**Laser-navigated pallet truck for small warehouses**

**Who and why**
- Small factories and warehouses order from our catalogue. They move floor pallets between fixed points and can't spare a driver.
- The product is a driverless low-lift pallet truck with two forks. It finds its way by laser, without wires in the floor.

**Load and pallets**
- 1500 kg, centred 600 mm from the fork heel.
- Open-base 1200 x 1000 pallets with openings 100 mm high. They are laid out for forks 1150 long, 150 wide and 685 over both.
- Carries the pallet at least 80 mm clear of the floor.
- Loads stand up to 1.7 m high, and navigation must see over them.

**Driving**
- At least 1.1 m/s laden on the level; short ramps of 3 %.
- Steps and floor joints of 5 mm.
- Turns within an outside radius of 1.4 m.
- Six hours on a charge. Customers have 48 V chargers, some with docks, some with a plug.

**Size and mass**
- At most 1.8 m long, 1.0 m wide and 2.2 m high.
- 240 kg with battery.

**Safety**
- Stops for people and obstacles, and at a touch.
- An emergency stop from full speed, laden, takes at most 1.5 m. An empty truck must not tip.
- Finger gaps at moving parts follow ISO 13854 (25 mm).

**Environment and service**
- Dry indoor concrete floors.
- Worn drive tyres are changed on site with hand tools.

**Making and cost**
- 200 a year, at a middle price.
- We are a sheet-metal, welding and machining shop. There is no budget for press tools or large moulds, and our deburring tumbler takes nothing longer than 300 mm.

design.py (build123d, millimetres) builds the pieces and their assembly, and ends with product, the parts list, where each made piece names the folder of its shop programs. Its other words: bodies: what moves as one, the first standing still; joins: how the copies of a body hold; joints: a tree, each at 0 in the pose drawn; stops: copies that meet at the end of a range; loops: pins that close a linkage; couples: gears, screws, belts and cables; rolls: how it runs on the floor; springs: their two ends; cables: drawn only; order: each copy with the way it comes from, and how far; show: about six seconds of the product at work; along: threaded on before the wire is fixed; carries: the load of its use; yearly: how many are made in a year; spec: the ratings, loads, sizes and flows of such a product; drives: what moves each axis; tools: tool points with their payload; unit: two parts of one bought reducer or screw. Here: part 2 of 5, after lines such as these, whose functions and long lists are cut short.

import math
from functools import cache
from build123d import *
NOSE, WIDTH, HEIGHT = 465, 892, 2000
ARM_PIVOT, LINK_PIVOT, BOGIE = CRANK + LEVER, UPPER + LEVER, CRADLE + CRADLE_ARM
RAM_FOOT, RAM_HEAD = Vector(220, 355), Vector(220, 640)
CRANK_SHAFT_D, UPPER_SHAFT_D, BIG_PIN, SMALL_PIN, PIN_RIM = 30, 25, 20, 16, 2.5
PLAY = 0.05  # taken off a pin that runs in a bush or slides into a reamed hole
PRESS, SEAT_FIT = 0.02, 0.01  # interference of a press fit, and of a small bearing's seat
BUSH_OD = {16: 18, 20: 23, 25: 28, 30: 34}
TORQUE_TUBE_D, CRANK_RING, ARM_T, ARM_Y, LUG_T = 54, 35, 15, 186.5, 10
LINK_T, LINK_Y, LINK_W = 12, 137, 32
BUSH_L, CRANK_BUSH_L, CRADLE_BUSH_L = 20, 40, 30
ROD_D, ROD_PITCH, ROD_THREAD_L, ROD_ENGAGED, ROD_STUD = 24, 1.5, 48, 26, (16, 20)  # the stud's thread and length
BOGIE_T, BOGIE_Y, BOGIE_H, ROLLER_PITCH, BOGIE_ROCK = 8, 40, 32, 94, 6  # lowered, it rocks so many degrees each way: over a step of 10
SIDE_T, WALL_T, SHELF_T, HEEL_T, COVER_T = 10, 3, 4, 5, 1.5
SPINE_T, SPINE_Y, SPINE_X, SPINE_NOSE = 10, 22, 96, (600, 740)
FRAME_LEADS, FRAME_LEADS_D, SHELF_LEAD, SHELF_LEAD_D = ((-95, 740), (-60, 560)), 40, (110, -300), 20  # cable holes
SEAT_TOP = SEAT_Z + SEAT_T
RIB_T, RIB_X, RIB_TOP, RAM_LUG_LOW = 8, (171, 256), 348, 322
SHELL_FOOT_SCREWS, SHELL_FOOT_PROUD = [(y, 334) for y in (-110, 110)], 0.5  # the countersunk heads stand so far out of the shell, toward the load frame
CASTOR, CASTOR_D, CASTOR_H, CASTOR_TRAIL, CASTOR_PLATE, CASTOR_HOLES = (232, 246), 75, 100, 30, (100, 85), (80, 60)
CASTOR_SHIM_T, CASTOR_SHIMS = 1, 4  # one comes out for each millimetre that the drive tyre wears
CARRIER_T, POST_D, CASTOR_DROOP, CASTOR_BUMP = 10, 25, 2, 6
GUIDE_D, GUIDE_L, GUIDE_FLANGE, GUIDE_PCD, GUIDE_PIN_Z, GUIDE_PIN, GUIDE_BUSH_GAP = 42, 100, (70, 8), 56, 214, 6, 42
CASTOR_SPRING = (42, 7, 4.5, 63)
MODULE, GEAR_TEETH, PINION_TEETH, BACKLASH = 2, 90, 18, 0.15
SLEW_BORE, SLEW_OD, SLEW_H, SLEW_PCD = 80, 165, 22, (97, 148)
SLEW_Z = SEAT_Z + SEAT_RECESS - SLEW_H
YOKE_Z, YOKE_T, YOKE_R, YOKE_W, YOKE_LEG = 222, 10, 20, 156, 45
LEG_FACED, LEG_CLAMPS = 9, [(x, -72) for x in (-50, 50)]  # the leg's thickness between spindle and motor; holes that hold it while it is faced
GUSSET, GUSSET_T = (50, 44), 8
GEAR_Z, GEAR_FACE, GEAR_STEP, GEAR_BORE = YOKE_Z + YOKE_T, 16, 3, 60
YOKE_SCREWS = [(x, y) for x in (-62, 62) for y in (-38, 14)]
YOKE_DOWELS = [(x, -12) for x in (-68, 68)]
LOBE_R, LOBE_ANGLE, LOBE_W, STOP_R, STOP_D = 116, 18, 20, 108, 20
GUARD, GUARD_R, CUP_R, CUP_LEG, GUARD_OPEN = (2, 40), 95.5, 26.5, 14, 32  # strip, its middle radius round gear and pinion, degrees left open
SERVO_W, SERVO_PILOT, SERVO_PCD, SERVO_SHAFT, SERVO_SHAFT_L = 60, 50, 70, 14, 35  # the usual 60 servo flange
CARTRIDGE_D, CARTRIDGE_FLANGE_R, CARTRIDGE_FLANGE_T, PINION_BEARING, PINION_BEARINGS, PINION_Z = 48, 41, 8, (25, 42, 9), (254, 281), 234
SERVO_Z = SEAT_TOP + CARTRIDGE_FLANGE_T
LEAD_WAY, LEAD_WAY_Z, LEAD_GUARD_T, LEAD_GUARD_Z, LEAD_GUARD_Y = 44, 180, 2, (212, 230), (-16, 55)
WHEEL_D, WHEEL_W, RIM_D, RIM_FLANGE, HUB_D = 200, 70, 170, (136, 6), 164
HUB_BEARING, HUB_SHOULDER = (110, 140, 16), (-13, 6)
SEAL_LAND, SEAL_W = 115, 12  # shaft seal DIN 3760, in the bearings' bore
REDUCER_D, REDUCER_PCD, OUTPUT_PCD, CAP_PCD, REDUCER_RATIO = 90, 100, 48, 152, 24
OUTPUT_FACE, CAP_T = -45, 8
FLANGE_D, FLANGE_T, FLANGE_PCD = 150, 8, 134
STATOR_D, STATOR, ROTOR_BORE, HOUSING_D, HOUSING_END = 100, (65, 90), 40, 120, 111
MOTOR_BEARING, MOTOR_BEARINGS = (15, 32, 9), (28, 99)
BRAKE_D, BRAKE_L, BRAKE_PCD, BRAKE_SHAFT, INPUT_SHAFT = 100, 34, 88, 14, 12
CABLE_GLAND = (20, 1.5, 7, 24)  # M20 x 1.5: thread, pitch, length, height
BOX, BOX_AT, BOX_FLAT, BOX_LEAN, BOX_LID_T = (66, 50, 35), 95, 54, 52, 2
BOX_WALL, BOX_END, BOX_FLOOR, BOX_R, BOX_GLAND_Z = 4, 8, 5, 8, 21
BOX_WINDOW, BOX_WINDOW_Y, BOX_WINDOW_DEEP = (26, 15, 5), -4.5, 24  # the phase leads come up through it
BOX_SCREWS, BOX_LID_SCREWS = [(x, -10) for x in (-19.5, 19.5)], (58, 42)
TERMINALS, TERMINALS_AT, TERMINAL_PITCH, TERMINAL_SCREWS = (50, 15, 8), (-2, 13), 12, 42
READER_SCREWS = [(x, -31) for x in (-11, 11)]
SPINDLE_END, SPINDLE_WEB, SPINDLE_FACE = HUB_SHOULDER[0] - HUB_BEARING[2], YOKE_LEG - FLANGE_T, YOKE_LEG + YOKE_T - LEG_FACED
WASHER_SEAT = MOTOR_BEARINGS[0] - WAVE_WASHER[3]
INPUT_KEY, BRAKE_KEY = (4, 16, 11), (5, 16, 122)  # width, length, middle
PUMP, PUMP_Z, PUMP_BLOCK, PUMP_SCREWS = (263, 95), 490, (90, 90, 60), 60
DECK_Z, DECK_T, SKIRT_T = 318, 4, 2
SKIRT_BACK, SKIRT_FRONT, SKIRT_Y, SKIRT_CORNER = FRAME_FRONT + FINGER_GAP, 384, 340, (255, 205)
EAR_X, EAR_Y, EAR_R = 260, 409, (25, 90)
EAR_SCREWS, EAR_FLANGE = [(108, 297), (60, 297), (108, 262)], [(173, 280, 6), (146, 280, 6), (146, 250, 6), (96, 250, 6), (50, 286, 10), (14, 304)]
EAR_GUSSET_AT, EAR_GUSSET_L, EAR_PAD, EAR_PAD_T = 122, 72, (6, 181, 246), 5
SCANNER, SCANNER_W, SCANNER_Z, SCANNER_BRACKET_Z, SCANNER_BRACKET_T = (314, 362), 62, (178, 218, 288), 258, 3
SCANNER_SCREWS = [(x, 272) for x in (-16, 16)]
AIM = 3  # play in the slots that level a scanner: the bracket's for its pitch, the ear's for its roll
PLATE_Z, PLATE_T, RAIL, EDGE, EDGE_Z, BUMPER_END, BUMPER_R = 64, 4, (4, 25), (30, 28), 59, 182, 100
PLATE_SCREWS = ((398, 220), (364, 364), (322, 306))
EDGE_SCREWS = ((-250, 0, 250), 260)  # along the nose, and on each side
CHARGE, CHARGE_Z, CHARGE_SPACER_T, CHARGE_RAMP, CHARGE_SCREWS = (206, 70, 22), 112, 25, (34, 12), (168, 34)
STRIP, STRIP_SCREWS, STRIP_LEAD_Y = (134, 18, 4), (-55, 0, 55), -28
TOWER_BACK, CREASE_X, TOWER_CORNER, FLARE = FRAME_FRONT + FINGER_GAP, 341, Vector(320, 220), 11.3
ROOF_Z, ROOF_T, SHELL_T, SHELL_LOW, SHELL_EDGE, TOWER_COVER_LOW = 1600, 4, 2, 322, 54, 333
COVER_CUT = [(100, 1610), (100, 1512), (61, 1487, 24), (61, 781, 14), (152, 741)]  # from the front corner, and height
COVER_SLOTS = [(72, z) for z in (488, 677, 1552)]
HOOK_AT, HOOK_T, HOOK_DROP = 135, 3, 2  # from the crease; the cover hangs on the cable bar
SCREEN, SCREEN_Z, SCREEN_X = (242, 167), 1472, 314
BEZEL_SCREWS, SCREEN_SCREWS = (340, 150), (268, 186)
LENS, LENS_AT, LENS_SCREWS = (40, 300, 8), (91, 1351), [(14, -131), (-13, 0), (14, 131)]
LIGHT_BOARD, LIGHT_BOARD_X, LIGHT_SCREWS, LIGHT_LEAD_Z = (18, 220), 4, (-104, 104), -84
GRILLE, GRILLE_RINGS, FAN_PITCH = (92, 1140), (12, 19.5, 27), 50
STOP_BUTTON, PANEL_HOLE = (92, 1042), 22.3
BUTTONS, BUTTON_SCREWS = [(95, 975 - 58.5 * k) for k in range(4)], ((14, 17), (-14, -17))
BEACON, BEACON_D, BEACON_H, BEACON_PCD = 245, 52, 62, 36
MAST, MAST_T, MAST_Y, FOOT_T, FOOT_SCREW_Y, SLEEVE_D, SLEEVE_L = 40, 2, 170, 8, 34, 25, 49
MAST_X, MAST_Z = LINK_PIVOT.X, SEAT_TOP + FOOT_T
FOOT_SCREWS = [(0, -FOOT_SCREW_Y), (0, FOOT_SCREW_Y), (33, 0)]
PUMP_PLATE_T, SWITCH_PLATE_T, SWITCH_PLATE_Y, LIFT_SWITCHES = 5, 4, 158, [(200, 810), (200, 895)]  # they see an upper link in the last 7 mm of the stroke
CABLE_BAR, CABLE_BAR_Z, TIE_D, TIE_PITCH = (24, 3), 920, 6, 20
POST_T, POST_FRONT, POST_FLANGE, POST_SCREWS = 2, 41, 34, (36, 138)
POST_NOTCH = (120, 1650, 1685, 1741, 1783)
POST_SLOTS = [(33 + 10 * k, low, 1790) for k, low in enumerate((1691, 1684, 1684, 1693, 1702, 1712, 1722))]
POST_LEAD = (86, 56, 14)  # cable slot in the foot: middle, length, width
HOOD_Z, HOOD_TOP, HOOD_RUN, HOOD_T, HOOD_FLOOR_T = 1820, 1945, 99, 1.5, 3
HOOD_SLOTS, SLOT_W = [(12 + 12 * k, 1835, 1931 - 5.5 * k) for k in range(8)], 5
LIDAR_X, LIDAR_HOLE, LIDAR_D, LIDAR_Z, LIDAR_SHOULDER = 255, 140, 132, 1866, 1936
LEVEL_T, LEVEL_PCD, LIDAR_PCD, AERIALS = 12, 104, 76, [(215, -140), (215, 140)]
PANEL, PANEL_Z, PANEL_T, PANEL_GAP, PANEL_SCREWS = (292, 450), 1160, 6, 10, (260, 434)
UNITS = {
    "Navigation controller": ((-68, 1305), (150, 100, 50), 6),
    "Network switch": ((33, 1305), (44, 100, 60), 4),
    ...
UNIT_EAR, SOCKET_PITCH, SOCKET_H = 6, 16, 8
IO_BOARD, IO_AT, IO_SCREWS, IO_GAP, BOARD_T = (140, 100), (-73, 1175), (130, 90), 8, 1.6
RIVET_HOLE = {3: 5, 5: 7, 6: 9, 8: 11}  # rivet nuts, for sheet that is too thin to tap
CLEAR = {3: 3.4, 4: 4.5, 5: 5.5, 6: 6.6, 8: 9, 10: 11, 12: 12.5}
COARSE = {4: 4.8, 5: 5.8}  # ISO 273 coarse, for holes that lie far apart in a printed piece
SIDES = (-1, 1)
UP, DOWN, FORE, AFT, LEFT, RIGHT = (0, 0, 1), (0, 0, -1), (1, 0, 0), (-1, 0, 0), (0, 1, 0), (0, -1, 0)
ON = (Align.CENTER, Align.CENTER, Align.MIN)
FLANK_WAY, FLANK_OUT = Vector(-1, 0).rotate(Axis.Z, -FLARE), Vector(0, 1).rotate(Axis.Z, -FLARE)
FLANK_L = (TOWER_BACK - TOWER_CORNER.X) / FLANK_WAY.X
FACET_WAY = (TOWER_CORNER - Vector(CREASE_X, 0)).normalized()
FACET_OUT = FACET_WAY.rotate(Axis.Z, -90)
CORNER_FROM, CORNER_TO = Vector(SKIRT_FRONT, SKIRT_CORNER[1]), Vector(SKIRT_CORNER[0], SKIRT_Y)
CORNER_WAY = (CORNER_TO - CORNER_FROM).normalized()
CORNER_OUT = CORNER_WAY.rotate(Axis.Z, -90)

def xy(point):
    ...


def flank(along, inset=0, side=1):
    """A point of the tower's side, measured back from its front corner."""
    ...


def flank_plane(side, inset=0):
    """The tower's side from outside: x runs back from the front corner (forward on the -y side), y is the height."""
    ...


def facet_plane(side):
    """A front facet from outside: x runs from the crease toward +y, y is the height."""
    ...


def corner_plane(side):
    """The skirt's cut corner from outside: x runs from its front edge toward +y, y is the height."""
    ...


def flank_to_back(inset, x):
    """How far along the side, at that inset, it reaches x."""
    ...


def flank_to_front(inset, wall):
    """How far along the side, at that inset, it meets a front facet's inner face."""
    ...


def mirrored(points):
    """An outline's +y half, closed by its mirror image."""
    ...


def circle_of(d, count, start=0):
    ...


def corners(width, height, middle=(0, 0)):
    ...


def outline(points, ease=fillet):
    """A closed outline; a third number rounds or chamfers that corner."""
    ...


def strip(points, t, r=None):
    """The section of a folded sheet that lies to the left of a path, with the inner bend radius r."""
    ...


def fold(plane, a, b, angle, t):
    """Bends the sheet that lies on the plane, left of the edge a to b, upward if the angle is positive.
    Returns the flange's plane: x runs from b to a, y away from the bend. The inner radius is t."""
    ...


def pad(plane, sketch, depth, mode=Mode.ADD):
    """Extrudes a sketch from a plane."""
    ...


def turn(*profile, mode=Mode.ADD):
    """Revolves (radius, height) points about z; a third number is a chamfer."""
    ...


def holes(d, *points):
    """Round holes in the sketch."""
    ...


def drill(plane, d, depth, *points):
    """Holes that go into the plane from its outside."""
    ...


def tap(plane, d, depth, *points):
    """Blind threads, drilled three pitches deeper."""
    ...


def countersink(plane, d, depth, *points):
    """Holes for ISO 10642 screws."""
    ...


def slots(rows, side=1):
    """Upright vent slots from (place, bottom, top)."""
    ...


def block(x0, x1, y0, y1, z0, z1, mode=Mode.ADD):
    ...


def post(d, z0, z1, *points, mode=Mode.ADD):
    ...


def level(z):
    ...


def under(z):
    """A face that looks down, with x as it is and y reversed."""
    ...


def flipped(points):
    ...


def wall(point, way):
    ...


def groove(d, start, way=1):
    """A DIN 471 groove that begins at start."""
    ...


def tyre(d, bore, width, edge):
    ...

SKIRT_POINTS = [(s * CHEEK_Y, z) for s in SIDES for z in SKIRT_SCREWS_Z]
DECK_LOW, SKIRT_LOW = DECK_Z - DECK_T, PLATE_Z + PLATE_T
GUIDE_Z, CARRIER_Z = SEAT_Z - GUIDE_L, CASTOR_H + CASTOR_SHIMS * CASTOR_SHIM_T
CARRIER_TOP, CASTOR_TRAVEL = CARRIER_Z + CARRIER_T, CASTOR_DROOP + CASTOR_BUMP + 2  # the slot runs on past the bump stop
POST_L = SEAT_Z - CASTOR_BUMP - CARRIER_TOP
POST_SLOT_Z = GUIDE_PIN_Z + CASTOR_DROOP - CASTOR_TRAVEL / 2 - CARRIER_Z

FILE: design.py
@cache
def make_cylinder_lug():
    x0, x1 = RIB_X[0] + RIB_T, RIB_X[1]
    with BuildPart() as lug:
        with BuildSketch():
            add(outline([(x0, SEAT_TOP + 10), (x0 + 10, SEAT_TOP + 10), (x0 + 24, RAM_LUG_LOW, 8), (x1 - 20, RAM_LUG_LOW, 8), (x1 - 10, SEAT_TOP + 10), (x1, SEAT_TOP + 10),
                         (x1, RIB_TOP), (RAM_FOOT.X + 14, RAM_FOOT.Y + 20, 14), (RAM_FOOT.X - 14, RAM_FOOT.Y + 20, 14), (x0, RIB_TOP)]))
            holes(SMALL_PIN, RAM_FOOT)
        extrude(amount=SPINE_T)
    return lug.part


@cache
def make_stop_post():
    with BuildPart() as bar:
        post(STOP_D, 0, SEAT_TOP - YOKE_Z)
    return bar.part


@cache
def make_castor_guide():
    (flange, thick), seat = GUIDE_FLANGE, BUSH_OD[POST_D] / 2
    with BuildPart() as guide:
        turn((seat, 0, 0.5), (GUIDE_D / 2, 0, 0.5), (GUIDE_D / 2, GUIDE_L - thick), (flange / 2, GUIDE_L - thick), (flange / 2, GUIDE_L, 0.5), (seat, GUIDE_L, 0.5))
        drill(level(GUIDE_L), CLEAR[6], thick, *circle_of(GUIDE_PCD, 4, 45))
        drill(wall((GUIDE_D / 2, 0, GUIDE_PIN_Z - GUIDE_Z), FORE), GUIDE_PIN, GUIDE_D)
    return guide.part


@cache
def make_castor_post():
    """Its top is the bump stop, against the seat plate."""
    r, top = (POST_D - PLAY) / 2, CARRIER_T + POST_L
    with BuildPart() as bar:
        turn((0, 3), (9, 3, 0.5), (9, CARRIER_T), (r, CARRIER_T), (r, top, 1), (0, top))
        with BuildSketch(Plane.YZ):  # the cross pin in this slot ends the droop
            with Locations((0, POST_SLOT_Z)):
                SlotCenterToCenter(CASTOR_TRAVEL - 0.2, GUIDE_PIN + 0.2, rotation=90)
        extrude(amount=POST_D, both=True, mode=Mode.SUBTRACT)
    return bar.part


@cache
def make_castor_carrier():
    with BuildPart() as plate:
        with BuildSketch():
            RectangleRounded(*CASTOR_PLATE, 10)
            holes(18.2, (0, 0))
            holes(8, *corners(*CASTOR_HOLES))
        extrude(amount=CARRIER_T)
    return plate.part


@cache
def make_castor_shim():
    with BuildPart() as shim:
        with BuildSketch():
            RectangleRounded(*CASTOR_PLATE, 10)
            holes(50, (0, 0))
            holes(CLEAR[8], *corners(*CASTOR_HOLES))
        extrude(amount=CASTOR_SHIM_T)
    return shim.part


@cache
def make_castor_spring():
    (outside, wire, *_), fitted = CASTOR_SPRING, GUIDE_Z - CARRIER_TOP
    with BuildPart() as spring:
        post(outside, 0, fitted)
        post(outside - 2 * wire, 0, fitted, mode=Mode.SUBTRACT)
    return spring.part


# ---------------------------------------------------------------- steering and wheel drive

GEAR_H = SLEW_Z - GEAR_Z
PINION_CLIP = PINION_BEARINGS[1] + PINION_BEARING[2] + 0.1 - PINION_Z
PINION_H, PINION_KEY = PINION_BEARINGS[1] + PINION_BEARING[2] + 3 - PINION_Z, (5, 25, SERVO_Z - SERVO_SHAFT_L + 15)


def teeth(count):
    """An involute spur gear of 20 degrees, with a tooth on +x."""
    pitch = MODULE * count / 2
    base, tip, root = pitch * math.cos(math.radians(20)), pitch + MODULE, pitch - 1.25 * MODULE
    involute = lambda r: math.tan(a := math.acos(min(base / r, 1))) - a
    half = lambda r: (math.pi * MODULE - BACKLASH) / 4 / pitch + involute(pitch) - involute(r)
    radii = [max(base, root) + (tip - max(base, root)) * k / 4 for k in range(5)]
    polar = lambda r, a: (r * math.cos(a), r * math.sin(a))
    edges = []
    for k in range(count):
        middle, step = 2 * math.pi * k / count, 2 * math.pi / count
        for s in SIDES:
            edges.append(Edge.make_spline([Vector(polar(r, middle + s * half(r))) for r in radii]))
            if root < base:
                edges.append(Edge.make_line(polar(root, middle + s * half(base)), polar(base, middle + s * half(base))))
        edges.append(Edge.make_three_point_arc(*[polar(tip, middle + s * half(tip)) for s in (-1, 0, 1)]))
        edges.append(Edge.make_three_point_arc(*[polar(root, middle + a) for a in (half(root), step / 2, step - half(root))]))
    return Face(Wire.combine(edges)[0])


@cache
def make_steering_gear():
    low, high, pilot = GEAR_STEP, GEAR_STEP + GEAR_FACE, (SLEW_BORE - PLAY) / 2
    with BuildPart() as gear:
        pad(level(low), teeth(GEAR_TEETH), GEAR_FACE)
        turn((0, 0), (82, 0, 0.5), (82, high), (58, high), (58, GEAR_H), (pilot, GEAR_H), (pilot, GEAR_H + 4, 0.8), (0, GEAR_H + 4))
        turn((0, 0), (GEAR_BORE / 2 + 3, 0), (GEAR_BORE / 2, 3), (GEAR_BORE / 2, GEAR_H + 2), (GEAR_BORE / 2 + 2, GEAR_H + 4), (0, GEAR_H + 4), mode=Mode.SUBTRACT)  # cable way
        drill(under(0), CLEAR[5], GEAR_H, *circle_of(SLEW_PCD[0], 10))
        drill(under(0), 10, 6, *circle_of(SLEW_PCD[0], 10))
        drill(under(0), 8, high, *flipped(YOKE_SCREWS))
        drill(under(0), 6, high, *flipped(YOKE_DOWELS))
    return gear.part


@cache
def make_steering_pinion():
    """It runs in two bearings of its own; the servo's shaft plugs into it, and gives only torque."""
    face, collar, journal = GEAR_FACE + 2, PINION_BEARINGS[0] - PINION_Z, (PINION_BEARING[0] + SEAT_FIT) / 2
    with BuildPart() as pinion:
        pad(Plane.XY, teeth(PINION_TEETH), face)
        turn((0, face), (14.5, face), (14.5, collar), (journal, collar), (journal, PINION_H, 0.5), (0, PINION_H))
        groove(PINION_BEARING[0], PINION_CLIP)
        turn((0, 0), (SERVO_SHAFT / 2, 0), (SERVO_SHAFT / 2, PINION_H - 0.5), (SERVO_SHAFT / 2 + 0.5, PINION_H), (0, PINION_H), mode=Mode.SUBTRACT)
        block(0, SERVO_SHAFT / 2 + 2.3, -2.5, 2.5, 0, PINION_H, Mode.SUBTRACT)  # keyway DIN 6885
    return pinion.part


@cache
def make_pinion_cartridge():
    """The servo's four screws clamp its flange to the seat plate."""
    (low, high), (_, outside, width) = PINION_BEARINGS, PINION_BEARING
    r, seat, pilot, shoulder = (CARTRIDGE_D - PRESS) / 2, (outside + PRESS) / 2, SERVO_PILOT / 2, outside / 2 - 2
    with BuildPart() as cartridge:
        with BuildSketch(level(SEAT_TOP)):
            Circle(CARTRIDGE_FLANGE_R)
            Rectangle(SERVO_W, SERVO_W, mode=Mode.INTERSECT)
            holes(CLEAR[5], *circle_of(SERVO_PCD, 4, 45))
        extrude(amount=CARTRIDGE_FLANGE_T)
        turn((0, low), (r, low, 0.5), (r, SEAT_TOP), (0, SEAT_TOP))
        turn((0, low), (seat + 0.5, low), (seat, low + 0.5), (seat, low + width), (shoulder, low + width), (shoulder, high), (seat, high), (seat, SERVO_Z - 3.5), (seat + 0.5, SERVO_Z - 3),
             (pilot, SERVO_Z - 3), (pilot, SERVO_Z - 0.5), (pilot + 0.5, SERVO_Z), (0, SERVO_Z), mode=Mode.SUBTRACT)
    return cartridge.part


@cache
def make_yoke():
    """Its origin lies on the floor under the steering axis."""
    outer, axle, half, way = YOKE_LEG + YOKE_T, WHEEL_D / 2, YOKE_W / 2, LEAD_WAY / 2
    leg = Plane((0, outer, axle), x_dir=FORE, z_dir=LEFT)
    with BuildPart() as yoke:
        pad(Plane.YZ.offset(-half), strip([(outer, axle), (outer, GEAR_Z), (-56, GEAR_Z)], YOKE_T, YOKE_R), YOKE_W)
        with BuildSketch(leg):
            Circle(half)
        extrude(amount=-YOKE_T)
        with BuildSketch(level(YOKE_Z)):
            for angle in (-LOBE_ANGLE, 180 + LOBE_ANGLE):  # lobes for the limit switches and the stop post
                with Locations(Rot(0, 0, angle) * Pos(LOBE_R - 25, 0)):
                    RectangleRounded(50, LOBE_W, 4)
        extrude(amount=YOKE_T)
        with BuildSketch(level(GEAR_Z - YOKE_T - YOKE_R)):  # cable way through the bend
            Circle(28)
            Rectangle(LEAD_WAY, outer + 1, align=(Align.CENTER, Align.MIN))
        extrude(amount=YOKE_T + YOKE_R, mode=Mode.SUBTRACT)
        pad(Plane.XZ.offset(-outer), outline([(-way, GEAR_Z - YOKE_T), (-way, LEAD_WAY_Z, 6), (way, LEAD_WAY_Z, 6), (way, GEAR_Z - YOKE_T)]), YOKE_T, Mode.SUBTRACT)
        drill(leg, STATOR_D, YOKE_T)
        drill(leg.offset(-LEG_FACED), FLANGE_D + 2, YOKE_T - LEG_FACED)  # spot face for the spindle
        drill(leg, CLEAR[6], YOKE_T, *circle_of(FLANGE_PCD, 6), *LEG_CLAMPS)
        drill(level(GEAR_Z), CLEAR[8], YOKE_T, *YOKE_SCREWS)
        drill(level(GEAR_Z), 6, YOKE_T, *YOKE_DOWELS)
    return yoke.part


@cache
def make_yoke_gusset():
    """Braces the yoke's bend against a side skid of the tyre."""
    (along, down), toe = GUSSET, 6
    with BuildPart() as gusset:
        pad(Plane.XY, outline([(0, 0, YOKE_R), (-along, 0), (-along, -toe), (-toe, -down), (0, -down)]), GUSSET_T)
    return gusset.part


@cache
def make_lead_guard():
    """A trough over the tyre, in the yoke's cable way. The drive's three leads are tied into it."""
    way, (low, high), (back, front) = LEAD_WAY / 2, LEAD_GUARD_Z, LEAD_GUARD_Y
    with BuildPart() as trough:
        pad(Plane.XZ.offset(-front), strip([(-way, high), (-way, low), (way, low), (way, high)], LEAD_GUARD_T), front - back)
        drill(level(low + LEAD_GUARD_T), 4.5, LEAD_GUARD_T, *corners(24, 10, (0, front - 11)))
    return trough.part


@cache
def make_gear_guard():
    """A hoop round the teeth, open toward the pinion."""
    with BuildPart() as hoop:
        with BuildSketch(Plane.XZ.rotated((0, 0, GUARD_OPEN / 2 - 90))):
            with Locations((GUARD_R, 0)):
                Rectangle(*GUARD)
        revolve(axis=Axis.Z, revolution_arc=360 - GUARD_OPEN)
    return hoop.part


@cache
def make_pinion_guard():
    with BuildPart() as cup:
        with BuildLine() as path:
            Line((-CUP_R, CUP_LEG), (-CUP_R, 0))
            ThreePointArc((-CUP_R, 0), (0, -CUP_R), (CUP_R, 0))
            Line((CUP_R, 0), (CUP_R, CUP_LEG))
        with BuildSketch(Plane.XZ.offset(-CUP_LEG)):
            with Locations((-CUP_R, 0)):
                Rectangle(*GUARD)
        sweep(path=path.wire())
    return cup.part


@cache
def make_spindle():
    """The hub's inner rings stand still under their load, so they slide on; the reducer's flange holds them."""
    seat, land, end = (HUB_BEARING[0] - PRESS) / 2, HUB_SHOULDER[1] + HUB_BEARING[2], YOKE_LEG + YOKE_T + 3
    bearing, pilot = MOTOR_BEARING[1] / 2, (STATOR_D - PLAY) / 2
    with BuildPart() as spindle:
        turn((REDUCER_D / 2, SPINDLE_END, 0.5), (seat, SPINDLE_END, 0.8), (seat, land), (SEAL_LAND / 2, land, 0.8), (SEAL_LAND / 2, SPINDLE_WEB), (FLANGE_D / 2, SPINDLE_WEB), (FLANGE_D / 2, SPINDLE_FACE, 0.5),
             (pilot, SPINDLE_FACE), (pilot, end, 0.5), (48, end), (48, end - 3), (44, end - 3), (44, SPINDLE_WEB), (bearing, SPINDLE_WEB, 0.5), (bearing, WASHER_SEAT), (13, WASHER_SEAT), (13, 24), (REDUCER_D / 2, 24))
        tap(under(SPINDLE_END), 5, 12, *circle_of(REDUCER_PCD, 8))
        drill(level(SPINDLE_FACE), 6, SPINDLE_FACE - SPINDLE_WEB, *circle_of(FLANGE_PCD, 6))
        tap(level(SPINDLE_WEB), 3, 7, *READER_SCREWS)
        drill(wall((0, -FLANGE_D / 2, SPINDLE_WEB + FLANGE_T / 2), RIGHT), 5, 32)  # for the encoder's lead
    return spindle.part


@cache
def make_wheel_hub():
    h, r, seat, (low, high) = WHEEL_W / 2, (HUB_D - PLAY) / 2, (HUB_BEARING[1] - 2 * PRESS) / 2, HUB_SHOULDER
    with BuildPart() as hub:
        turn((seat, -h, 1), (r, -h, 1), (r, low), (r - 5, low), (r - 5, h - 14), (r, h - 14), (r, h, 0.5), (seat, h, 1), (seat, high), (66, high), (66, low), (seat, low))
        tap(under(-h), 6, 14, *circle_of(CAP_PCD, 6))
    return hub.part


@cache
def make_hub_spacer():
    bore, length = HUB_BEARING[0] / 2 + 0.1, HUB_SHOULDER[1] - HUB_SHOULDER[0]
    with BuildPart() as spacer:
        turn((bore, 0, 0.5), (58, 0), (58, length), (bore, length, 0.5))
    return spacer.part


RIM_SEAT = -WHEEL_W / 2 - CAP_T
RIM_FACE = RIM_SEAT - RIM_FLANGE[1]


@cache
def make_wheel_rim():
    """With the cap's six screws out, rim and tyre slide off the hub."""
    h, bore = WHEEL_W / 2, RIM_FLANGE[0] / 2
    with BuildPart() as rim:
        turn((bore, RIM_FACE), (RIM_D / 2, RIM_FACE, 0.5), (RIM_D / 2, h), (HUB_D / 2, h, 1), (HUB_D / 2, RIM_SEAT), (bore, RIM_SEAT))
        drill(level(RIM_SEAT), CLEAR[6], RIM_FLANGE[1], *circle_of(CAP_PCD, 6))
    return rim.part


@cache
def make_drive_tyre():
    return tyre(WHEEL_D, RIM_D, WHEEL_W, 4)


@cache
def make_hub_cap():
    rim, pilot, back = -WHEEL_W / 2, (HUB_BEARING[1] - 2 * PLAY) / 2, OUTPUT_FACE - CAP_T
    boss, r = RIM_FLANGE[0] / 2 - 1, HUB_D / 2 - 0.25
    with BuildPart() as cap:
        turn((16, back), (boss, back, 2), (boss, RIM_SEAT), (r, RIM_SEAT, 0.5), (r, rim), (pilot, rim), (pilot, rim + 3, 0.5), (61, rim + 3), (61, OUTPUT_FACE), (16, OUTPUT_FACE, 0.5))
        drill(level(rim), CLEAR[6], CAP_T, *circle_of(CAP_PCD, 6))
        drill(level(OUTPUT_FACE), CLEAR[6], CAP_T, *circle_of(OUTPUT_PCD, 6))
    return cap.part


BRAKE_POINTS = circle_of(BRAKE_PCD, 3, 90)
BOX_SEAT = Plane((0, -BOX_FLAT, BOX_AT), x_dir=AFT, z_dir=RIGHT)
GLAND_SEAT = wall((BOX[0] / 2, 0, BOX_GLAND_Z), FORE)
BOX_POCKET = (BOX[0] - BOX_WALL - BOX_END, BOX[1] - 2 * BOX_WALL, BOX_R)
BOX_POCKET_X, FLAT_FROM = (BOX_WALL - BOX_END) / 2, BOX_AT - BOX[1] / 2 - 0.5
TERMINAL_POINTS = [(TERMINALS_AT[0] + s * TERMINAL_SCREWS / 2, TERMINALS_AT[1]) for s in SIDES]


def box_window():
    with BuildSketch() as window:
        with Locations((0, BOX_WINDOW_Y)):
            RectangleRounded(*BOX_WINDOW)
    return window.sketch


@cache
def make_motor_housing():
    face, bearing = YOKE_LEG + YOKE_T, MOTOR_BEARINGS[1]
    seat, floor = MOTOR_BEARING[1] / 2, bearing + MOTOR_BEARING[2]
    with BuildPart() as housing:
        turn((STATOR_D / 2, face, 0.5), (FLANGE_D / 2, face), (FLANGE_D / 2, face + FLANGE_T, 0.5), (HOUSING_D / 2, face + FLANGE_T), (HOUSING_D / 2, HOUSING_END, 2), (13, HOUSING_END), (13, floor),
             (seat, floor), (seat, bearing, 0.5), (STATOR_D / 2 - 2, bearing), (STATOR_D / 2 - 2, STATOR[1]), (STATOR_D / 2, STATOR[1]))
        drill(level(face + FLANGE_T), CLEAR[6], FLANGE_T, *circle_of(FLANGE_PCD, 6, -BOX_LEAN))
        drill(level(HOUSING_END), 5, HOUSING_END - bearing, *BRAKE_POINTS)
        block(-BOX[0] / 2, BOX[0] / 2, -HOUSING_D / 2, -BOX_FLAT, FLAT_FROM, HOUSING_END, Mode.SUBTRACT)
        pad(BOX_SEAT, box_window(), -BOX_WINDOW_DEEP, Mode.SUBTRACT)  # it reaches into the end wall, behind the winding
        tap(BOX_SEAT, 4, 9, *BOX_SCREWS)
    return housing.part


@cache
def make_terminal_box():
    """Box and lid are bedded on liquid gasket."""
    high = BOX[2]
    with BuildPart() as box:
        Box(*BOX, align=ON)
        with BuildSketch(level(BOX_FLOOR)):
            with Locations((BOX_POCKET_X, 0)):
                RectangleRounded(*BOX_POCKET)
        extrude(amount=high, mode=Mode.SUBTRACT)
        pad(Plane.XY, box_window(), BOX_FLOOR, Mode.SUBTRACT)
        drill(level(BOX_FLOOR), CLEAR[4], BOX_FLOOR, *BOX_SCREWS)
        drill(level(BOX_FLOOR), 3, BOX_FLOOR, *TERMINAL_POINTS)
        tap(level(high), 3, 7, *corners(*BOX_LID_SCREWS))
        drill(GLAND_SEAT, CABLE_GLAND[0], BOX_END + 1)
    return box.part


@cache
def make_terminal_lid():
    with BuildPart() as lid:
        with BuildSketch():
            RectangleRounded(*BOX[:2], 1)
            holes(CLEAR[3], *corners(*BOX_LID_SCREWS))
        extrude(amount=BOX_LID_T)
    return lid.part


def keyway(key, shaft):
    """DIN 6885 keyway on the +x side of a shaft."""
    width, length, middle = key
    with BuildSketch() as slot:
        with Locations((0, middle)):
            SlotOverall(length, width, rotation=90)
    pad(Plane.YZ.offset(shaft / 2 - width / 2 - 0.5), slot.sketch, width, Mode.SUBTRACT)


ENCODER_END = SPINDLE_WEB + 12


@cache
def make_rotor_shaft():
    journal, seat, (front, rear) = (MOTOR_BEARING[0] + SEAT_FIT) / 2, (ROTOR_BORE - PLAY) / 2, MOTOR_BEARINGS
    nose, tail, end = (INPUT_SHAFT - PRESS) / 2, (BRAKE_SHAFT - PRESS) / 2, HOUSING_END + 22
    with BuildPart() as shaft:
        turn((0, 0), (nose, 0, 0.5), (nose, front - 3), (journal, front - 3, 0.5), (journal, ENCODER_END), (9.5, ENCODER_END), (9.5, STATOR[0] - 1), (seat, STATOR[0] - 1, 0.5), (seat, STATOR[1] + 1),
             (seat + 2, STATOR[1] + 1), (seat + 2, STATOR[1] + 4), (9.5, STATOR[1] + 4), (9.5, rear), (journal, rear), (journal, rear + 9.5), (tail, rear + 10), (tail, end, 0.5), (0, end))
        keyway(INPUT_KEY, INPUT_SHAFT)
        keyway(BRAKE_KEY, BRAKE_SHAFT)
    return shaft.part


# ---------------------------------------------------------------- base

SKIRT_PLAN = mirrored([(SKIRT_BACK, SKIRT_Y), xy(CORNER_TO), xy(CORNER_FROM)])[::-1]
CHARGE_POINTS = corners(*CHARGE_SCREWS)
STRIP_Z = [s * CHARGE_SCREWS[1] / 2 for s in SIDES]
STRIP_POINTS = [(y, z) for z in STRIP_Z for y in STRIP_SCREWS]
SCANNER_LEAD, SCANNER_LEAD_D = (162, 262), 12
RAIL_X, RAIL_Y = NOSE - EDGE[0] - RAIL[0], WIDTH / 2 - EDGE[0] - RAIL[0]  # the rail's inner faces
EDGE_POINTS = [((RAIL_X, y, EDGE_Z), AFT) for y in EDGE_SCREWS[0]] + [((EDGE_SCREWS[1], s * RAIL_Y, EDGE_Z), (0, -s, 0)) for s in SIDES]


@cache
def make_skirt():
    front = Plane.YZ.offset(SKIRT_FRONT)
    with BuildPart() as skirt:
        pad(level(SKIRT_LOW), strip(SKIRT_PLAN, SKIRT_T), DECK_LOW - SKIRT_LOW)
        drill(front, CLEAR[5], SKIRT_T, *SKIRT_POINTS)
        drill(front, CLEAR[5], SKIRT_T, *[(y, CHARGE_Z + z) for y, z in CHARGE_POINTS])
        pad(front, outline([(y, CHARGE_Z + z, 6) for y, z in ((-74, -24), (-36, -24), (-36, 24), (-74, 24))]), -SKIRT_T, Mode.SUBTRACT)  # for the charging leads
        for s in SIDES:
            drill(corner_plane(s), CLEAR[6], SKIRT_T, *[(s * along, z) for along, z in EAR_SCREWS])
            drill(corner_plane(s), SCANNER_LEAD_D, SKIRT_T, (s * SCANNER_LEAD[0], SCANNER_LEAD[1]))
    return skirt.part


@cache
def make_deck():
    front = MAST_X + MAST / 2 + 6
    mouth = [(front, flank(0)[1] - 14, 10), flank(SHELL_EDGE - 2), flank(flank_to_back(0, SKIRT_BACK))]  # the tower stands in it
    rim = [(SKIRT_BACK, SKIRT_Y), (*xy(CORNER_TO), 2 * SKIRT_T), (*xy(CORNER_FROM), 2 * SKIRT_T)]
    with BuildPart() as deck:
        pad(Plane.XY, outline(mirrored(mouth + rim)), DECK_T)
    return deck.part


def aiming_holes(d, pivot, *slots):
    """A round hole, and slots that let the piece turn about it."""
    with BuildSketch() as sketch:
        with Locations(pivot):
            Circle(d / 2)
        for slot in slots:
            with Locations(slot):
                SlotCenterToCenter(AIM, d, rotation=90 if slot[1] == pivot[1] else 0)
    return sketch.sketch

@cache
def make_ear(side):
    root, first, last = 2 * DECK_T, EAR_FLANGE[-1][0], EAR_FLANGE[0][0]
    a, b = (CORNER_FROM + CORNER_OUT * root + CORNER_WAY * along for along in (first, last))
    top = level(DECK_LOW)
    with BuildPart() as ear:
        pad(top, outline([xy(a), (SKIRT_FRONT, a.Y + 4), (SKIRT_FRONT, EAR_Y, EAR_R[1]), (EAR_X, EAR_Y, EAR_R[0]), (EAR_X, SKIRT_Y + 12), xy(b)]), DECK_T)
        flange = fold(top, b, a, -90, DECK_T)
        pad(flange, outline([(0, 0), (last - first, 0), *[(along - first, DECK_Z - root - z, *r) for along, z, *r in EAR_FLANGE]]), DECK_T)
        with BuildSketch(corner_plane(1)):
            add(aiming_holes(CLEAR[6], *EAR_SCREWS))
        extrude(amount=DECK_T, mode=Mode.SUBTRACT)
        if side < 0:
            mirror(about=Plane.XZ, mode=Mode.REPLACE)
    return ear.part


@cache
def make_ear_gusset():
    """Its x runs out from the skirt."""
    low, toe = min(z for _, z, *_ in EAR_FLANGE) + 3, 6
    with BuildPart() as gusset:
        pad(Plane.XY, outline([(DECK_T, DECK_LOW, toe), (DECK_T, low), (DECK_T + toe, low), (EAR_GUSSET_L, DECK_LOW - toe), (EAR_GUSSET_L, DECK_LOW)], chamfer), DECK_T)
    return gusset.part


@cache
def make_ear_pad():
    """Backs the skirt from fold to fold, and is welded to it and to the deck. The ear's screws go into it."""
    first, last, low = EAR_PAD
    with BuildPart() as plate:
        with BuildSketch():
            add(outline([(first, DECK_LOW), (first, low + 25, 6), (first + 65, low, 20), (last, low, 6), (last, DECK_LOW)]))
            holes(6, *EAR_SCREWS)
            holes(SCANNER_LEAD_D, SCANNER_LEAD)
        extrude(amount=EAR_PAD_T)
    return plate.part


@cache
def make_scanner_bracket():
    """Its x points the way the scanner looks."""
    t, half = SCANNER_BRACKET_T, SCANNER_W / 2 + SCANNER_BRACKET_T
    with BuildPart() as bracket:
        pad(level(SCANNER_BRACKET_Z), strip([(t - half, -half), (half + t, -half), (half + t, half), (t - half, half)], t), DECK_LOW - SCANNER_BRACKET_Z)
        pad(Plane.XZ.offset(-half), aiming_holes(CLEAR[4], *SCANNER_SCREWS), 2 * half, Mode.SUBTRACT)
    return bracket.part


@cache
def make_bumper_plate():
    inset = 6
    rim = [(SKIRT_BACK + 5, RAIL_Y), (RAIL_X, RAIL_Y, BUMPER_R - RAIL[0] / 2)]
    mouth = [(SKIRT_FRONT - SKIRT_T, SKIRT_CORNER[1] - inset), (SKIRT_CORNER[0] - 2, SKIRT_Y - inset), (SKIRT_BACK + 5, SKIRT_Y - inset)]
    with BuildPart() as plate:
        with BuildSketch():
            add(outline(mirrored(mouth + rim)))
            holes(CLEAR[6], *mirrored(PLATE_SCREWS))
        extrude(amount=PLATE_T)
    return plate.part


def bumper_path(out):
    """The U of the bumper, that far outside the rail's inner face."""
    x, y = RAIL_X + out, RAIL_Y + out
    with BuildLine(level(EDGE_Z)) as path:
        FilletPolyline((BUMPER_END, -y), (x, -y), (x, y), (BUMPER_END, y), radius=BUMPER_R - RAIL[0] / 2 + out)
    return path.wire()


@cache
def make_bumper_rail():
    middle = RAIL[0] / 2
    with BuildPart() as rail:
        with BuildSketch(Plane((BUMPER_END, -RAIL_Y - middle, EDGE_Z), x_dir=LEFT, z_dir=FORE)):
            Rectangle(*RAIL)
        sweep(path=bumper_path(middle))
        for point, way in EDGE_POINTS:
            drill(wall(point, way), CLEAR[4], RAIL[0])
    return rail.part


@cache
def make_charging_spacer():
    with BuildPart() as spacer:
        with BuildSketch():
            RectangleRounded(CHARGE[0] - 4, CHARGE[1] - 2, 3)
            RectangleRounded(CHARGE_SCREWS[0] - 24, CHARGE[1] - 22, 5, mode=Mode.SUBTRACT)
            holes(CLEAR[5], *CHARGE_POINTS)
        extrude(amount=CHARGE_SPACER_T)
    return spacer.part


CHARGE_SEAT = 5  # what the block's four screws clamp


@cache
def make_charging_block():
    (length, height, thick), (ramp, fall) = CHARGE, CHARGE_RAMP
    half = length / 2
    with BuildPart() as insulator:
        pad(Plane.XZ.offset(-height / 2), outline([(-half, 0), (half, 0), (half, thick - fall), (half - ramp, thick), (ramp - half, thick), (-half, thick - fall)]), height)
        with BuildSketch(level(CHARGE_SEAT)):
            with Locations(*CHARGE_POINTS):
                RectangleRounded(20, 14, 3.5)
        extrude(amount=thick, mode=Mode.SUBTRACT)
        drill(level(thick), CLEAR[5], thick, *CHARGE_POINTS)
        tap(level(thick), 4, 12, *STRIP_POINTS)
        drill(level(thick), 12, thick, *[(STRIP_LEAD_Y, z) for z in STRIP_Z])  # the leads are brazed to the strips' backs
    return insulator.part


@cache
def make_contact_strip():
    with BuildPart() as contact:
        with BuildSketch():
            RectangleRounded(*STRIP[:2], 3)
        extrude(amount=STRIP[2])
        countersink(level(STRIP[2]), 4, STRIP[2], *[(y, 0) for y in STRIP_SCREWS])
    return contact.part


# ---------------------------------------------------------------- tower

ROOF_LOW, HOOD_LOW = ROOF_Z - ROOF_T, HOOD_Z + HOOD_FLOOR_T
TOWER_PLAN = mirrored([(CREASE_X, 0), (*flank(0), 3), (*flank(FLANK_L), 3)])
POST_SCREW_IN = POST_FLANGE - 12
POST_POINTS = [flank(along, POST_SCREW_IN, s) for s in SIDES for along in POST_SCREWS]
BEZEL_POINTS = corners(*BEZEL_SCREWS)
PANEL_POINTS = corners(*PANEL_SCREWS)
IO_POINTS = corners(*IO_SCREWS) + [(0, s * IO_SCREWS[1] / 2) for s in SIDES]
PUMP_POINTS = [(PUMP[1] + s * PUMP_SCREWS / 2, PUMP_Z + PUMP_BLOCK[2] / 2) for s in SIDES]
BEACON_POINTS = circle_of(BEACON_PCD, 3)
STANDOFF_D = {3: 4.2, 4: 7.1}
LEVEL_Z = LIDAR_Z - LEVEL_T
LEVEL_POINTS, LIDAR_POINTS = circle_of(LEVEL_PCD, 3), circle_of(LIDAR_PCD, 3, 60)


def unit_points(name):
    """The two screws of a unit on the electronics plate."""
    (y, z), (_, height, _), _ = UNITS[name]
    return [(y, z + s * (height / 2 + UNIT_EAR)) for s in SIDES]


def on_lens(side, points):
    """Points of a light bar, in the tower side's plane."""
    return [(side * (LENS_AT[0] + x), LENS_AT[1] + side * z) for x, z in points]


def post_leads():
    """The cable slots under and over both posts."""
    along, length, width = POST_LEAD
    with BuildSketch() as sketch:
        for s in SIDES:
            with Locations(flank(along, POST_SCREW_IN - 3, s)):
                SlotOverall(length, width, rotation=-s * FLARE)
    return sketch.sketch


def grille():
    with BuildSketch() as sketch:
        for r in GRILLE_RINGS[::-1]:
            Circle(r + 2)
            Circle(r - 2, mode=Mode.SUBTRACT)
        for angle in (45, 135):
            Rectangle(80, 3, rotation=angle, mode=Mode.SUBTRACT)
    return sketch.sketch


@cache
def make_tower_shell():
    rear = flank_to_back(COVER_T, TOWER_BACK)
    back = Plane.YZ.offset(TOWER_BACK + SHELL_T)
    with BuildPart() as shell:
        pad(level(SHELL_LOW), strip(mirrored([flank(SHELL_EDGE, COVER_T), flank(rear, COVER_T)]), SHELL_T), ROOF_LOW - SHELL_LOW)
        with BuildSketch(back):  # the spines, the upper links and the cable loops pass here
            add(outline([(-LINK_Y - 14, 470, 12), (LINK_Y + 14, 470, 12), (LINK_Y + 14, 915, 6), (LINK_Y - 14, 915, 6), (LINK_Y - 14, 868, 6), (14 - LINK_Y, 868, 6), (14 - LINK_Y, 915, 6), (-LINK_Y - 14, 915, 6)]))
        extrude(amount=SHELL_T, dir=AFT, mode=Mode.SUBTRACT)
        countersink(Plane((TOWER_BACK - SHELL_FOOT_PROUD, 0, 0), x_dir=RIGHT, z_dir=AFT), 4, SHELL_T + SHELL_FOOT_PROUD, *SHELL_FOOT_SCREWS)
        drill(back, STANDOFF_D[4], SHELL_T, *[(y, PANEL_Z + z) for y, z in PANEL_POINTS])
        for s in SIDES:
            face, handed = flank_plane(s, COVER_T), lambda points: [(s * along, z) for along, z in points]
            drill(face, RIVET_HOLE[5], SHELL_T, *handed(COVER_SLOTS))
            drill(face, RIVET_HOLE[3], SHELL_T, *on_lens(s, LENS_SCREWS + [(LIGHT_BOARD_X, z) for z in LIGHT_SCREWS]))
            drill(face, 12, SHELL_T, *on_lens(s, [(LIGHT_BOARD_X, LIGHT_LEAD_Z)]))
            pad(face, Pos(*handed([GRILLE])[0]) * grille(), -SHELL_T, Mode.SUBTRACT)
            drill(face, CLEAR[4], SHELL_T, *handed(corners(FAN_PITCH, FAN_PITCH, GRILLE)))
            drill(face, PANEL_HOLE, SHELL_T, *handed([STOP_BUTTON]))
        face = flank_plane(-1, COVER_T)
        drill(face, PANEL_HOLE, SHELL_T, *[(-along, z) for along, z in BUTTONS])
        drill(face, RIVET_HOLE[3], SHELL_T, *[(-along - x, z + y) for along, z in BUTTONS for x, y in BUTTON_SCREWS])
    return shell.part


@cache
def make_tower_cover():
    (width, height), (rear, step) = SCREEN, COVER_CUT[-1]
    with BuildPart() as cover:
        plan = [flank(rear, 0, -1), flank(0, 0, -1), (CREASE_X, 0), flank(0), flank(rear)]
        pad(level(TOWER_COVER_LOW), strip(plan, COVER_T), ROOF_LOW - HOOK_DROP - 0.5 - TOWER_COVER_LOW)
        for s in SIDES:
            with BuildSketch(flank_plane(s)):
                add(outline([(s * along, *rest) for along, *rest in [*COVER_CUT, (rear + 5, step), (rear + 5, COVER_CUT[0][1])]]))
                with Locations(*[(s * along, z) for along, z in COVER_SLOTS]):
                    SlotOverall(12, CLEAR[5])
            extrude(amount=COVER_T, dir=-flank_plane(s).z_dir, mode=Mode.SUBTRACT)
            with BuildSketch(facet_plane(s)):
                with Locations((s * (width / 4 - 2), SCREEN_Z)):
                    Rectangle(width / 2 + 4, height)
            extrude(amount=2 * COVER_T, both=True, mode=Mode.SUBTRACT)
    return cover.part


HOOK_ROOT = Vector(CREASE_X, 0) + FACET_WAY * HOOK_AT - FACET_OUT * COVER_T


@cache
def make_cover_hook():
    """Its x runs back from the cover, and its notch lies on y = 0. Pushed home, it rides up over the cable bar and drops."""
    near = round((HOOK_ROOT.X - BEZEL_X - CABLE_BAR[1]) / FACET_OUT.X - 0.7, 1)
    far = near + CABLE_BAR[1] + 1.4
    with BuildPart() as hook:
        pad(Plane.XY, outline([(0, -12), (near, -HOOK_DROP), (near, 0), (far, 0), (far, -HOOK_DROP), (far + 2, -HOOK_DROP), (far + 8, 2), (far + 8, 8, 3), (0, 14)]), HOOK_T)
    return hook.part


@cache
def make_mast_tube():
    with BuildPart() as tube:
        with BuildSketch(level(MAST_Z)):
            RectangleRounded(MAST, MAST, 2 * MAST_T)
            RectangleRounded(MAST - 2 * MAST_T, MAST - 2 * MAST_T, MAST_T, mode=Mode.SUBTRACT)
        extrude(amount=ROOF_LOW - MAST_Z)
        drill(Plane.XZ.offset(MAST / 2), SLEEVE_D, MAST, (0, LINK_PIVOT.Y))
        drill(Plane.YZ.offset(MAST / 2), RIVET_HOLE[5], MAST_T, *[(0, SCREEN_Z + s * BEZEL_SCREWS[1] / 2) for s in SIDES])
    return tube.part


@cache
def make_mast_foot():
    with BuildPart() as foot:
        with BuildSketch():
            add(outline(mirrored([(-MAST / 2 - 2, FOOT_SCREW_Y + 13, 4), (16, FOOT_SCREW_Y + 13, 10), (45, 16, 10)])))
            holes(CLEAR[10], *FOOT_SCREWS)
            holes(10, (0, 0))  # drains the tube
        extrude(amount=FOOT_T)
    return foot.part


@cache
def make_link_sleeve():
    r, h = (SLEEVE_D - 0.1) / 2, SLEEVE_L / 2
    with BuildPart() as sleeve:
        turn((SMALL_PIN / 2, -h, 0.5), (r, -h, 0.5), (r, h, 0.5), (SMALL_PIN / 2, h, 0.5))
    return sleeve.part


@cache
def make_pump_plate():
    with BuildPart() as plate:
        with BuildSketch():
            with Locations((0, PUMP_POINTS[0][1])):
                RectangleRounded(2 * MAST_Y + 10, PUMP_BLOCK[2] + 10, 5)
            holes(CLEAR[8], *PUMP_POINTS)
            with Locations((-PUMP[1] / 2, PUMP_POINTS[0][1])), GridLocations(TIE_PITCH, 0, 9, 1):
                Circle(TIE_D / 2, mode=Mode.SUBTRACT)
        extrude(amount=PUMP_PLATE_T)
    return plate.part


@cache
def make_cable_bar():
    """The harness is tied to this bar and to the pump plate."""
    with BuildPart() as bar:
        with BuildSketch():
            RectangleRounded(2 * MAST_Y + 10, CABLE_BAR[0], 5)
            with GridLocations(TIE_PITCH, 0, 15, 1):
                Circle(TIE_D / 2, mode=Mode.SUBTRACT)
        extrude(amount=CABLE_BAR[1])
    return bar.part


@cache
def make_switch_plate():
    (x, low), (_, high), tube = *LIFT_SWITCHES, MAST_X - MAST / 2
    with BuildPart() as plate:
        with BuildSketch():
            add(outline([(x - 18, low - 18, 8), (tube, low + 5), (tube, high - 5), (x - 18, high + 18, 8)]))
            holes(CLEAR[12], *LIFT_SWITCHES)
        extrude(amount=SWITCH_PLATE_T)
    return plate.part


@cache
def make_roof():
    with BuildPart() as roof:
        with BuildSketch():
            add(outline(TOWER_PLAN))
            add(post_leads(), mode=Mode.SUBTRACT)
            holes(RIVET_HOLE[6], *POST_POINTS)
            holes(CLEAR[4], *[(BEACON + x, y) for x, y in BEACON_POINTS])
            holes(12, (BEACON, 0))
        extrude(amount=ROOF_T)
    return roof.part


BEZEL_X = MAST_X + MAST / 2
BEZEL_T = SCREEN_X - BEZEL_X


@cache
def make_bezel():
    """Lies on the mast's front; x runs across the truck and y up."""
    (width, height), crease = SCREEN, CREASE_X - COVER_T - 0.6 - BEZEL_X
    reach = width / 2 + 4
    with BuildPart() as bezel:
        pad(Plane.XZ.offset(-height / 2 - 4), outline([(-reach, 0), (reach, 0), (reach, crease + reach * FACET_WAY.X / FACET_WAY.Y), (0, crease), (-reach, crease + reach * FACET_WAY.X / FACET_WAY.Y)]), height + 8)
        with BuildSketch():
            RectangleRounded(SCREEN_SCREWS[0] + 16, SCREEN_SCREWS[1] + 16, 8)
            with Locations(*[(0, s * BEZEL_SCREWS[1] / 2) for s in SIDES]):
                SlotOverall(BEZEL_SCREWS[0] + 16, 16)
        extrude(amount=BEZEL_T)
        block(-width / 2, width / 2, -height / 2, height / 2, 0, crease, Mode.SUBTRACT)
        drill(level(BEZEL_T), COARSE[5], BEZEL_T, *BEZEL_POINTS)
        drill(level(BEZEL_T), COARSE[4], BEZEL_T, *corners(*SCREEN_SCREWS))
    return bezel.part


LENS_POCKET = (LIGHT_BOARD[0] + 3, LIGHT_BOARD[1] + 6, 5)


@cache
def make_lens():
    """Its x points to the back of the tower."""
    (width, length, thick), rake = LENS, 18
    w, h = width / 2, length / 2
    with BuildPart() as lens:
        pad(Plane.XY, outline([(w, -h, 3), (w, h, 3), (w - 9, h, 3), (-w, h - rake, 20), (-w, rake - h, 20), (w - 9, -h, 3)]), thick)
        with BuildSketch():
            with Locations((LIGHT_BOARD_X, 0)):
                RectangleRounded(*LENS_POCKET[:2], 3.5)
        extrude(amount=LENS_POCKET[2], mode=Mode.SUBTRACT)
        drill(level(thick), CLEAR[3], thick, *LENS_SCREWS)
    return lens.part


def circuit_board(size, screws):
    with BuildPart() as board:
        with BuildSketch():
            RectangleRounded(*size, 2)
            holes(3.2, *screws)
        extrude(amount=BOARD_T)
    return board.part


@cache
def make_light_board():
    return circuit_board(LIGHT_BOARD, [(0, z) for z in LIGHT_SCREWS])


@cache
def make_io_board():
    return circuit_board(IO_BOARD, IO_POINTS)


@cache
def make_electronics_plate():
    with BuildPart() as plate:
        with BuildSketch():
            RectangleRounded(*PANEL, 8)
            holes(CLEAR[4], *PANEL_POINTS)
            holes(4, *[(y, z - PANEL_Z) for name in UNITS for y, z in unit_points(name)])
            holes(STANDOFF_D[3], *[(IO_AT[0] + y, IO_AT[1] - PANEL_Z + z) for y, z in IO_POINTS])
        extrude(amount=PANEL_T)
    return plate.part


# ---------------------------------------------------------------- head


@cache
def make_post(side):
    t, (waist, *heights) = POST_T, POST_NOTCH
    corner = math.degrees(math.acos(FLANK_OUT.dot(FACET_OUT)))
    front, rear, low, high = 2 * t * math.tan(math.radians(corner / 2)), FLANK_L - 1, ROOF_Z + 2 * t, HOOD_Z - 2 * t
    face, root = flank_plane(1, t), front + 14
    with BuildPart() as leg:
        with BuildSketch(face):
            add(outline([(front, low), (rear, low), (rear, heights[0]), (waist, heights[1]), (waist, heights[2]), (rear, heights[3]), (rear, high), (front, high)]))
            add(slots(POST_SLOTS), mode=Mode.SUBTRACT)
        extrude(amount=t, dir=face.z_dir)
        flange = fold(face, (front, high), (front, low), -corner, t)
        tall, wide, lip = high - low, POST_FRONT - front, 2 * t - 0.3
        pad(flange, outline([(0, 0), (tall, 0), (tall + lip, lip), (tall + lip, wide), (-lip, wide), (-lip, lip)]), t)
        for edge in ([(root, low), (rear, low)], [(rear, high), (root, high)]):
            flange = fold(face, *edge, -90, t)
            reach = POST_FLANGE - 2 * t
            pad(flange, outline([(0, 0), (rear - root, 0), (rear - root - 7, reach, 3), (7, reach, 3)]), t)
        for z in (ROOF_Z + t, HOOD_Z):
            drill(level(z), CLEAR[6], t, *POST_POINTS)
            pad(level(z), post_leads(), -t, Mode.SUBTRACT)
        if side < 0:
            mirror(about=Plane.XZ, mode=Mode.REPLACE)
    return leg.part


@cache
def make_hood_floor():
    with BuildPart() as floor:
        with BuildSketch():
            add(outline(TOWER_PLAN))
            add(post_leads(), mode=Mode.SUBTRACT)
            holes(RIVET_HOLE[6], *POST_POINTS)
            holes(CLEAR[6], *[(LIDAR_X + x, y) for x, y in LEVEL_POINTS])
            holes(CLEAR[12], *AERIALS)
        extrude(amount=HOOD_FLOOR_T)
    return floor.part


HOOD_SLOPE = math.degrees(math.atan2(HOOD_TOP - HOOD_LOW, HOOD_RUN))


def hood_end(along):
    """The outline of the hood's front or back; along gives the place of its edge at an inset from the side."""
    return [(along(0.6), HOOD_LOW), (along(0.6), HOOD_LOW + 1), (along(HOOD_RUN), HOOD_TOP)]


@cache
def make_hood_crown():
    t, top, slope = HOOD_T, level(HOOD_TOP - HOOD_T), math.radians(HOOD_SLOPE)
    ridge = HOOD_RUN + 2 * t * math.tan(slope / 2)
    ends = lambda inset: (flank_to_front(inset, t + 0.35), flank_to_back(inset, TOWER_BACK + t + 0.4))
    eave, eave_z = t / math.tan(slope) * math.cos(slope), HOOD_LOW + t * math.cos(slope)
    with BuildPart() as crown:
        with BuildSketch(top):
            add(outline(mirrored([(CREASE_X - t - 0.35, 0), *[flank(along, ridge) for along in ends(ridge)]])))
            holes(LIDAR_HOLE, (LIDAR_X, 0))
        extrude(amount=t, dir=UP)
        for s in SIDES:
            edge = [flank(along, ridge, s) for along in ends(ridge)][::s]
            plane = fold(top, *edge, -HOOD_SLOPE, t)
            foot = [xy(plane.to_local_coords(Vector(*flank(along, eave, s), eave_z))) for along in ends(eave)][::s]
            pad(plane, outline([(0, 0), ((Vector(edge[0]) - Vector(edge[1])).length, 0), *foot]), t)
    return crown.part


@cache
def make_hood_front():
    edge = hood_end(lambda inset: (Vector(flank(flank_to_front(inset, 0), inset)) - Vector(CREASE_X, 0)).length)
    with BuildPart() as front:
        pad(level(HOOD_LOW), strip([flank(0, 0, -1), (CREASE_X, 0), flank(0)], HOOD_T), HOOD_TOP - HOOD_LOW)
        for s in SIDES:
            beyond = [*edge, (edge[0][0] + 9, HOOD_TOP), (edge[0][0] + 9, HOOD_LOW)]
            for shape in (outline([(s * along, z) for along, z in beyond]), slots(HOOD_SLOTS, s)):
                pad(facet_plane(s).offset(1), shape, -HOOD_T - 2, Mode.SUBTRACT)
    return front.part


@cache
def make_hood_back():
    edge = hood_end(lambda inset: flank(flank_to_back(inset, TOWER_BACK + HOOD_T), inset)[1])
    with BuildPart() as back:
        pad(Plane.XY, outline([*edge, *[(-y, z) for y, z in edge[::-1]]]), HOOD_T)
    return back.part


@cache
def make_levelling_plate():
    with BuildPart() as plate:
        with BuildSketch():
            Circle(LIDAR_D / 2 - 2)
            holes(6, *LEVEL_POINTS)
            holes(CLEAR[5], *LIDAR_POINTS)
            holes(44, (0, 0))
        extrude(amount=LEVEL_T)
    return plate.part


# ---------------------------------------------------------------- standard parts

HEADS = {
    "ISO4762": {3: (5.5, 3), 4: (7, 4), 5: (8.5, 5), 6: (10, 6), 8: (13, 8), 10: (16, 10)},
    "ISO7380": {3: (5.7, 1.65), 4: (7.6, 2.2), 5: (9.5, 2.75), 6: (10.5, 3.3)},
    "ISO4017": {8: (13, 5.3)},
}
# Screws: standard, thread and length. Those in metal are set with medium threadlocker
SCREWS = {
    "Tip screw": ("ISO10642", 4, 10),
    "Socket screw": ("ISO7380", 4, 10),
    "Battery screw": ("ISO4762", 8, 20),
    "Battery cover screw": ("ISO7380", 5, 16),
    "Cradle set screw": ("ISO4026", 4, 8),
    "Ring screw": ("ISO4762", 6, 25),
    "Gear screw": ("ISO4762", 5, 25),
    "Yoke screw": ("ISO4762", 8, 25),
    "Servo screw": ("ISO4762", 5, 30),
    "Flange screw": ("ISO4762", 6, 25),
    "Reducer screw": ("ISO4762", 5, 16),
    "Cap screw": ("ISO4762", 6, 25),
    "Output screw": ("ISO4762", 6, 16),
    "Reader screw": ("ISO4762", 3, 16),
    "Brake screw": ("ISO4762", 5, 45),
    "Box screw": ("ISO4762", 4, 12),
    "Terminal screw": ("ISO4762", 3, 12),
    "Lid screw": ("ISO7380", 3, 8),
    "Angle ring screw": ("ISO10642", 5, 12),
    "Angle reader screw": ("ISO4762", 4, 20),
    "Guide screw": ("ISO4762", 6, 20),
    "Castor bolt": ("ISO4017", 8, 16),
    "Foot screw": ("ISO4762", 10, 20),
    "Shell screw": ("ISO10642", 4, 10),
    "Pump screw": ("ISO4762", 8, 16),
    "Skirt screw": ("ISO7380", 5, 12),
    "Ear screw": ("ISO7380", 6, 12),
    "Scanner screw": ("ISO7380", 4, 10),
    "Bumper screw": ("ISO7380", 6, 10),
    "Edge screw": ("ISO7380", 4, 10),
    "Charging screw": ("ISO4762", 5, 40),
    "Strip screw": ("ISO10642", 4, 12),
    "Panel screw": ("ISO7380", 4, 12),
    "Unit screw": ("ISO7380", 4, 8),
    "Board screw": ("ISO7380", 3, 8),
    "Light screw": ("ISO7380", 3, 12),
    "Lens screw": ("ISO7380", 3, 20),
    "Button screw": ("ISO7380", 3, 12),
    "Grille screw": ("ISO7380", 4, 35),
    "Screen screw": ("ISO7380", 4, 12),
    "Bezel screw": ("ISO7380", 5, 20),
    "Beacon screw": ("ISO7380", 4, 12),
    "Post screw": ("ISO7380", 6, 20),
    "Lidar screw": ("ISO4762", 5, 20),
    "Levelling screw": ("ISO4762", 6, 45),
    "Tower cover screw": ("ISO7380", 5, 16),
}
# Nuts: thread, across the flats, height
NUTS = {"Rod nut": (ROD_D, 36, 12), "Switch nut": (12, 18, 6), "Eye nut": (18, 24, 4), "Stop button nut": (22, 27, 6), "Grille nut": (4, 7, 3.2), "Charging nut": (5, 8, 4.7), "Socket nut": (4, 7, 3.2), "Aerial nut": (12, 18, 6)}
# Rivet nuts: thread, length, and the thinnest and thickest sheet that each grips
RIVET_NUTS = {"Battery": (8, 19, 3, 5.5), "Battery cover": (5, 14.5, 3, 5.5), "Post": (6, 16.5, 3, 5.5), "Tower cover": (5, 12, 0.5, 3), "Bezel": (5, 12, 0.5, 3),
              **{name: (3, 9, 0.5, 2) for name in ("Light", "Lens", "Button")}}
# Grommets: hole and wall
GROMMETS = {"Wall grommet": (FRAME_LEADS_D, WALL_T), "Shelf grommet": (SHELF_LEAD_D, SHELF_T), "Skirt grommet": (SCANNER_LEAD_D, SKIRT_T + EAR_PAD_T)}
# Wrapped bushes: shaft and length
BUSHES = {"Crank bush": (30, CRANK_BUSH_L), "Arm bush": (20, ARM_T), "Rod bush": (20, BUSH_L), "Link bush": (25, LINK_T), "Link pin bush": (16, LINK_T), "Cradle bush": (20, CRADLE_BUSH_L), "Bogie bush": (16, BOGIE_T), "Guide bush": (25, BUSH_L)}
# Ball bearings: bore, outside, width, and the diameter between the rings
BEARINGS = {"6204": (20, 47, 14, 28.8), "6002": (*MOTOR_BEARING, 20.6), "6822": (*HUB_BEARING, 124), "6905": (*PINION_BEARING, 32)}
KEYS = {"Input key": INPUT_KEY, "Brake key": BRAKE_KEY, "Pinion key": PINION_KEY}


def hexagon(flats, z0, z1, mode=Mode.ADD):
    pad(level(z0), outline(circle_of(flats / math.cos(math.pi / 6), 6)), z1 - z0, mode)
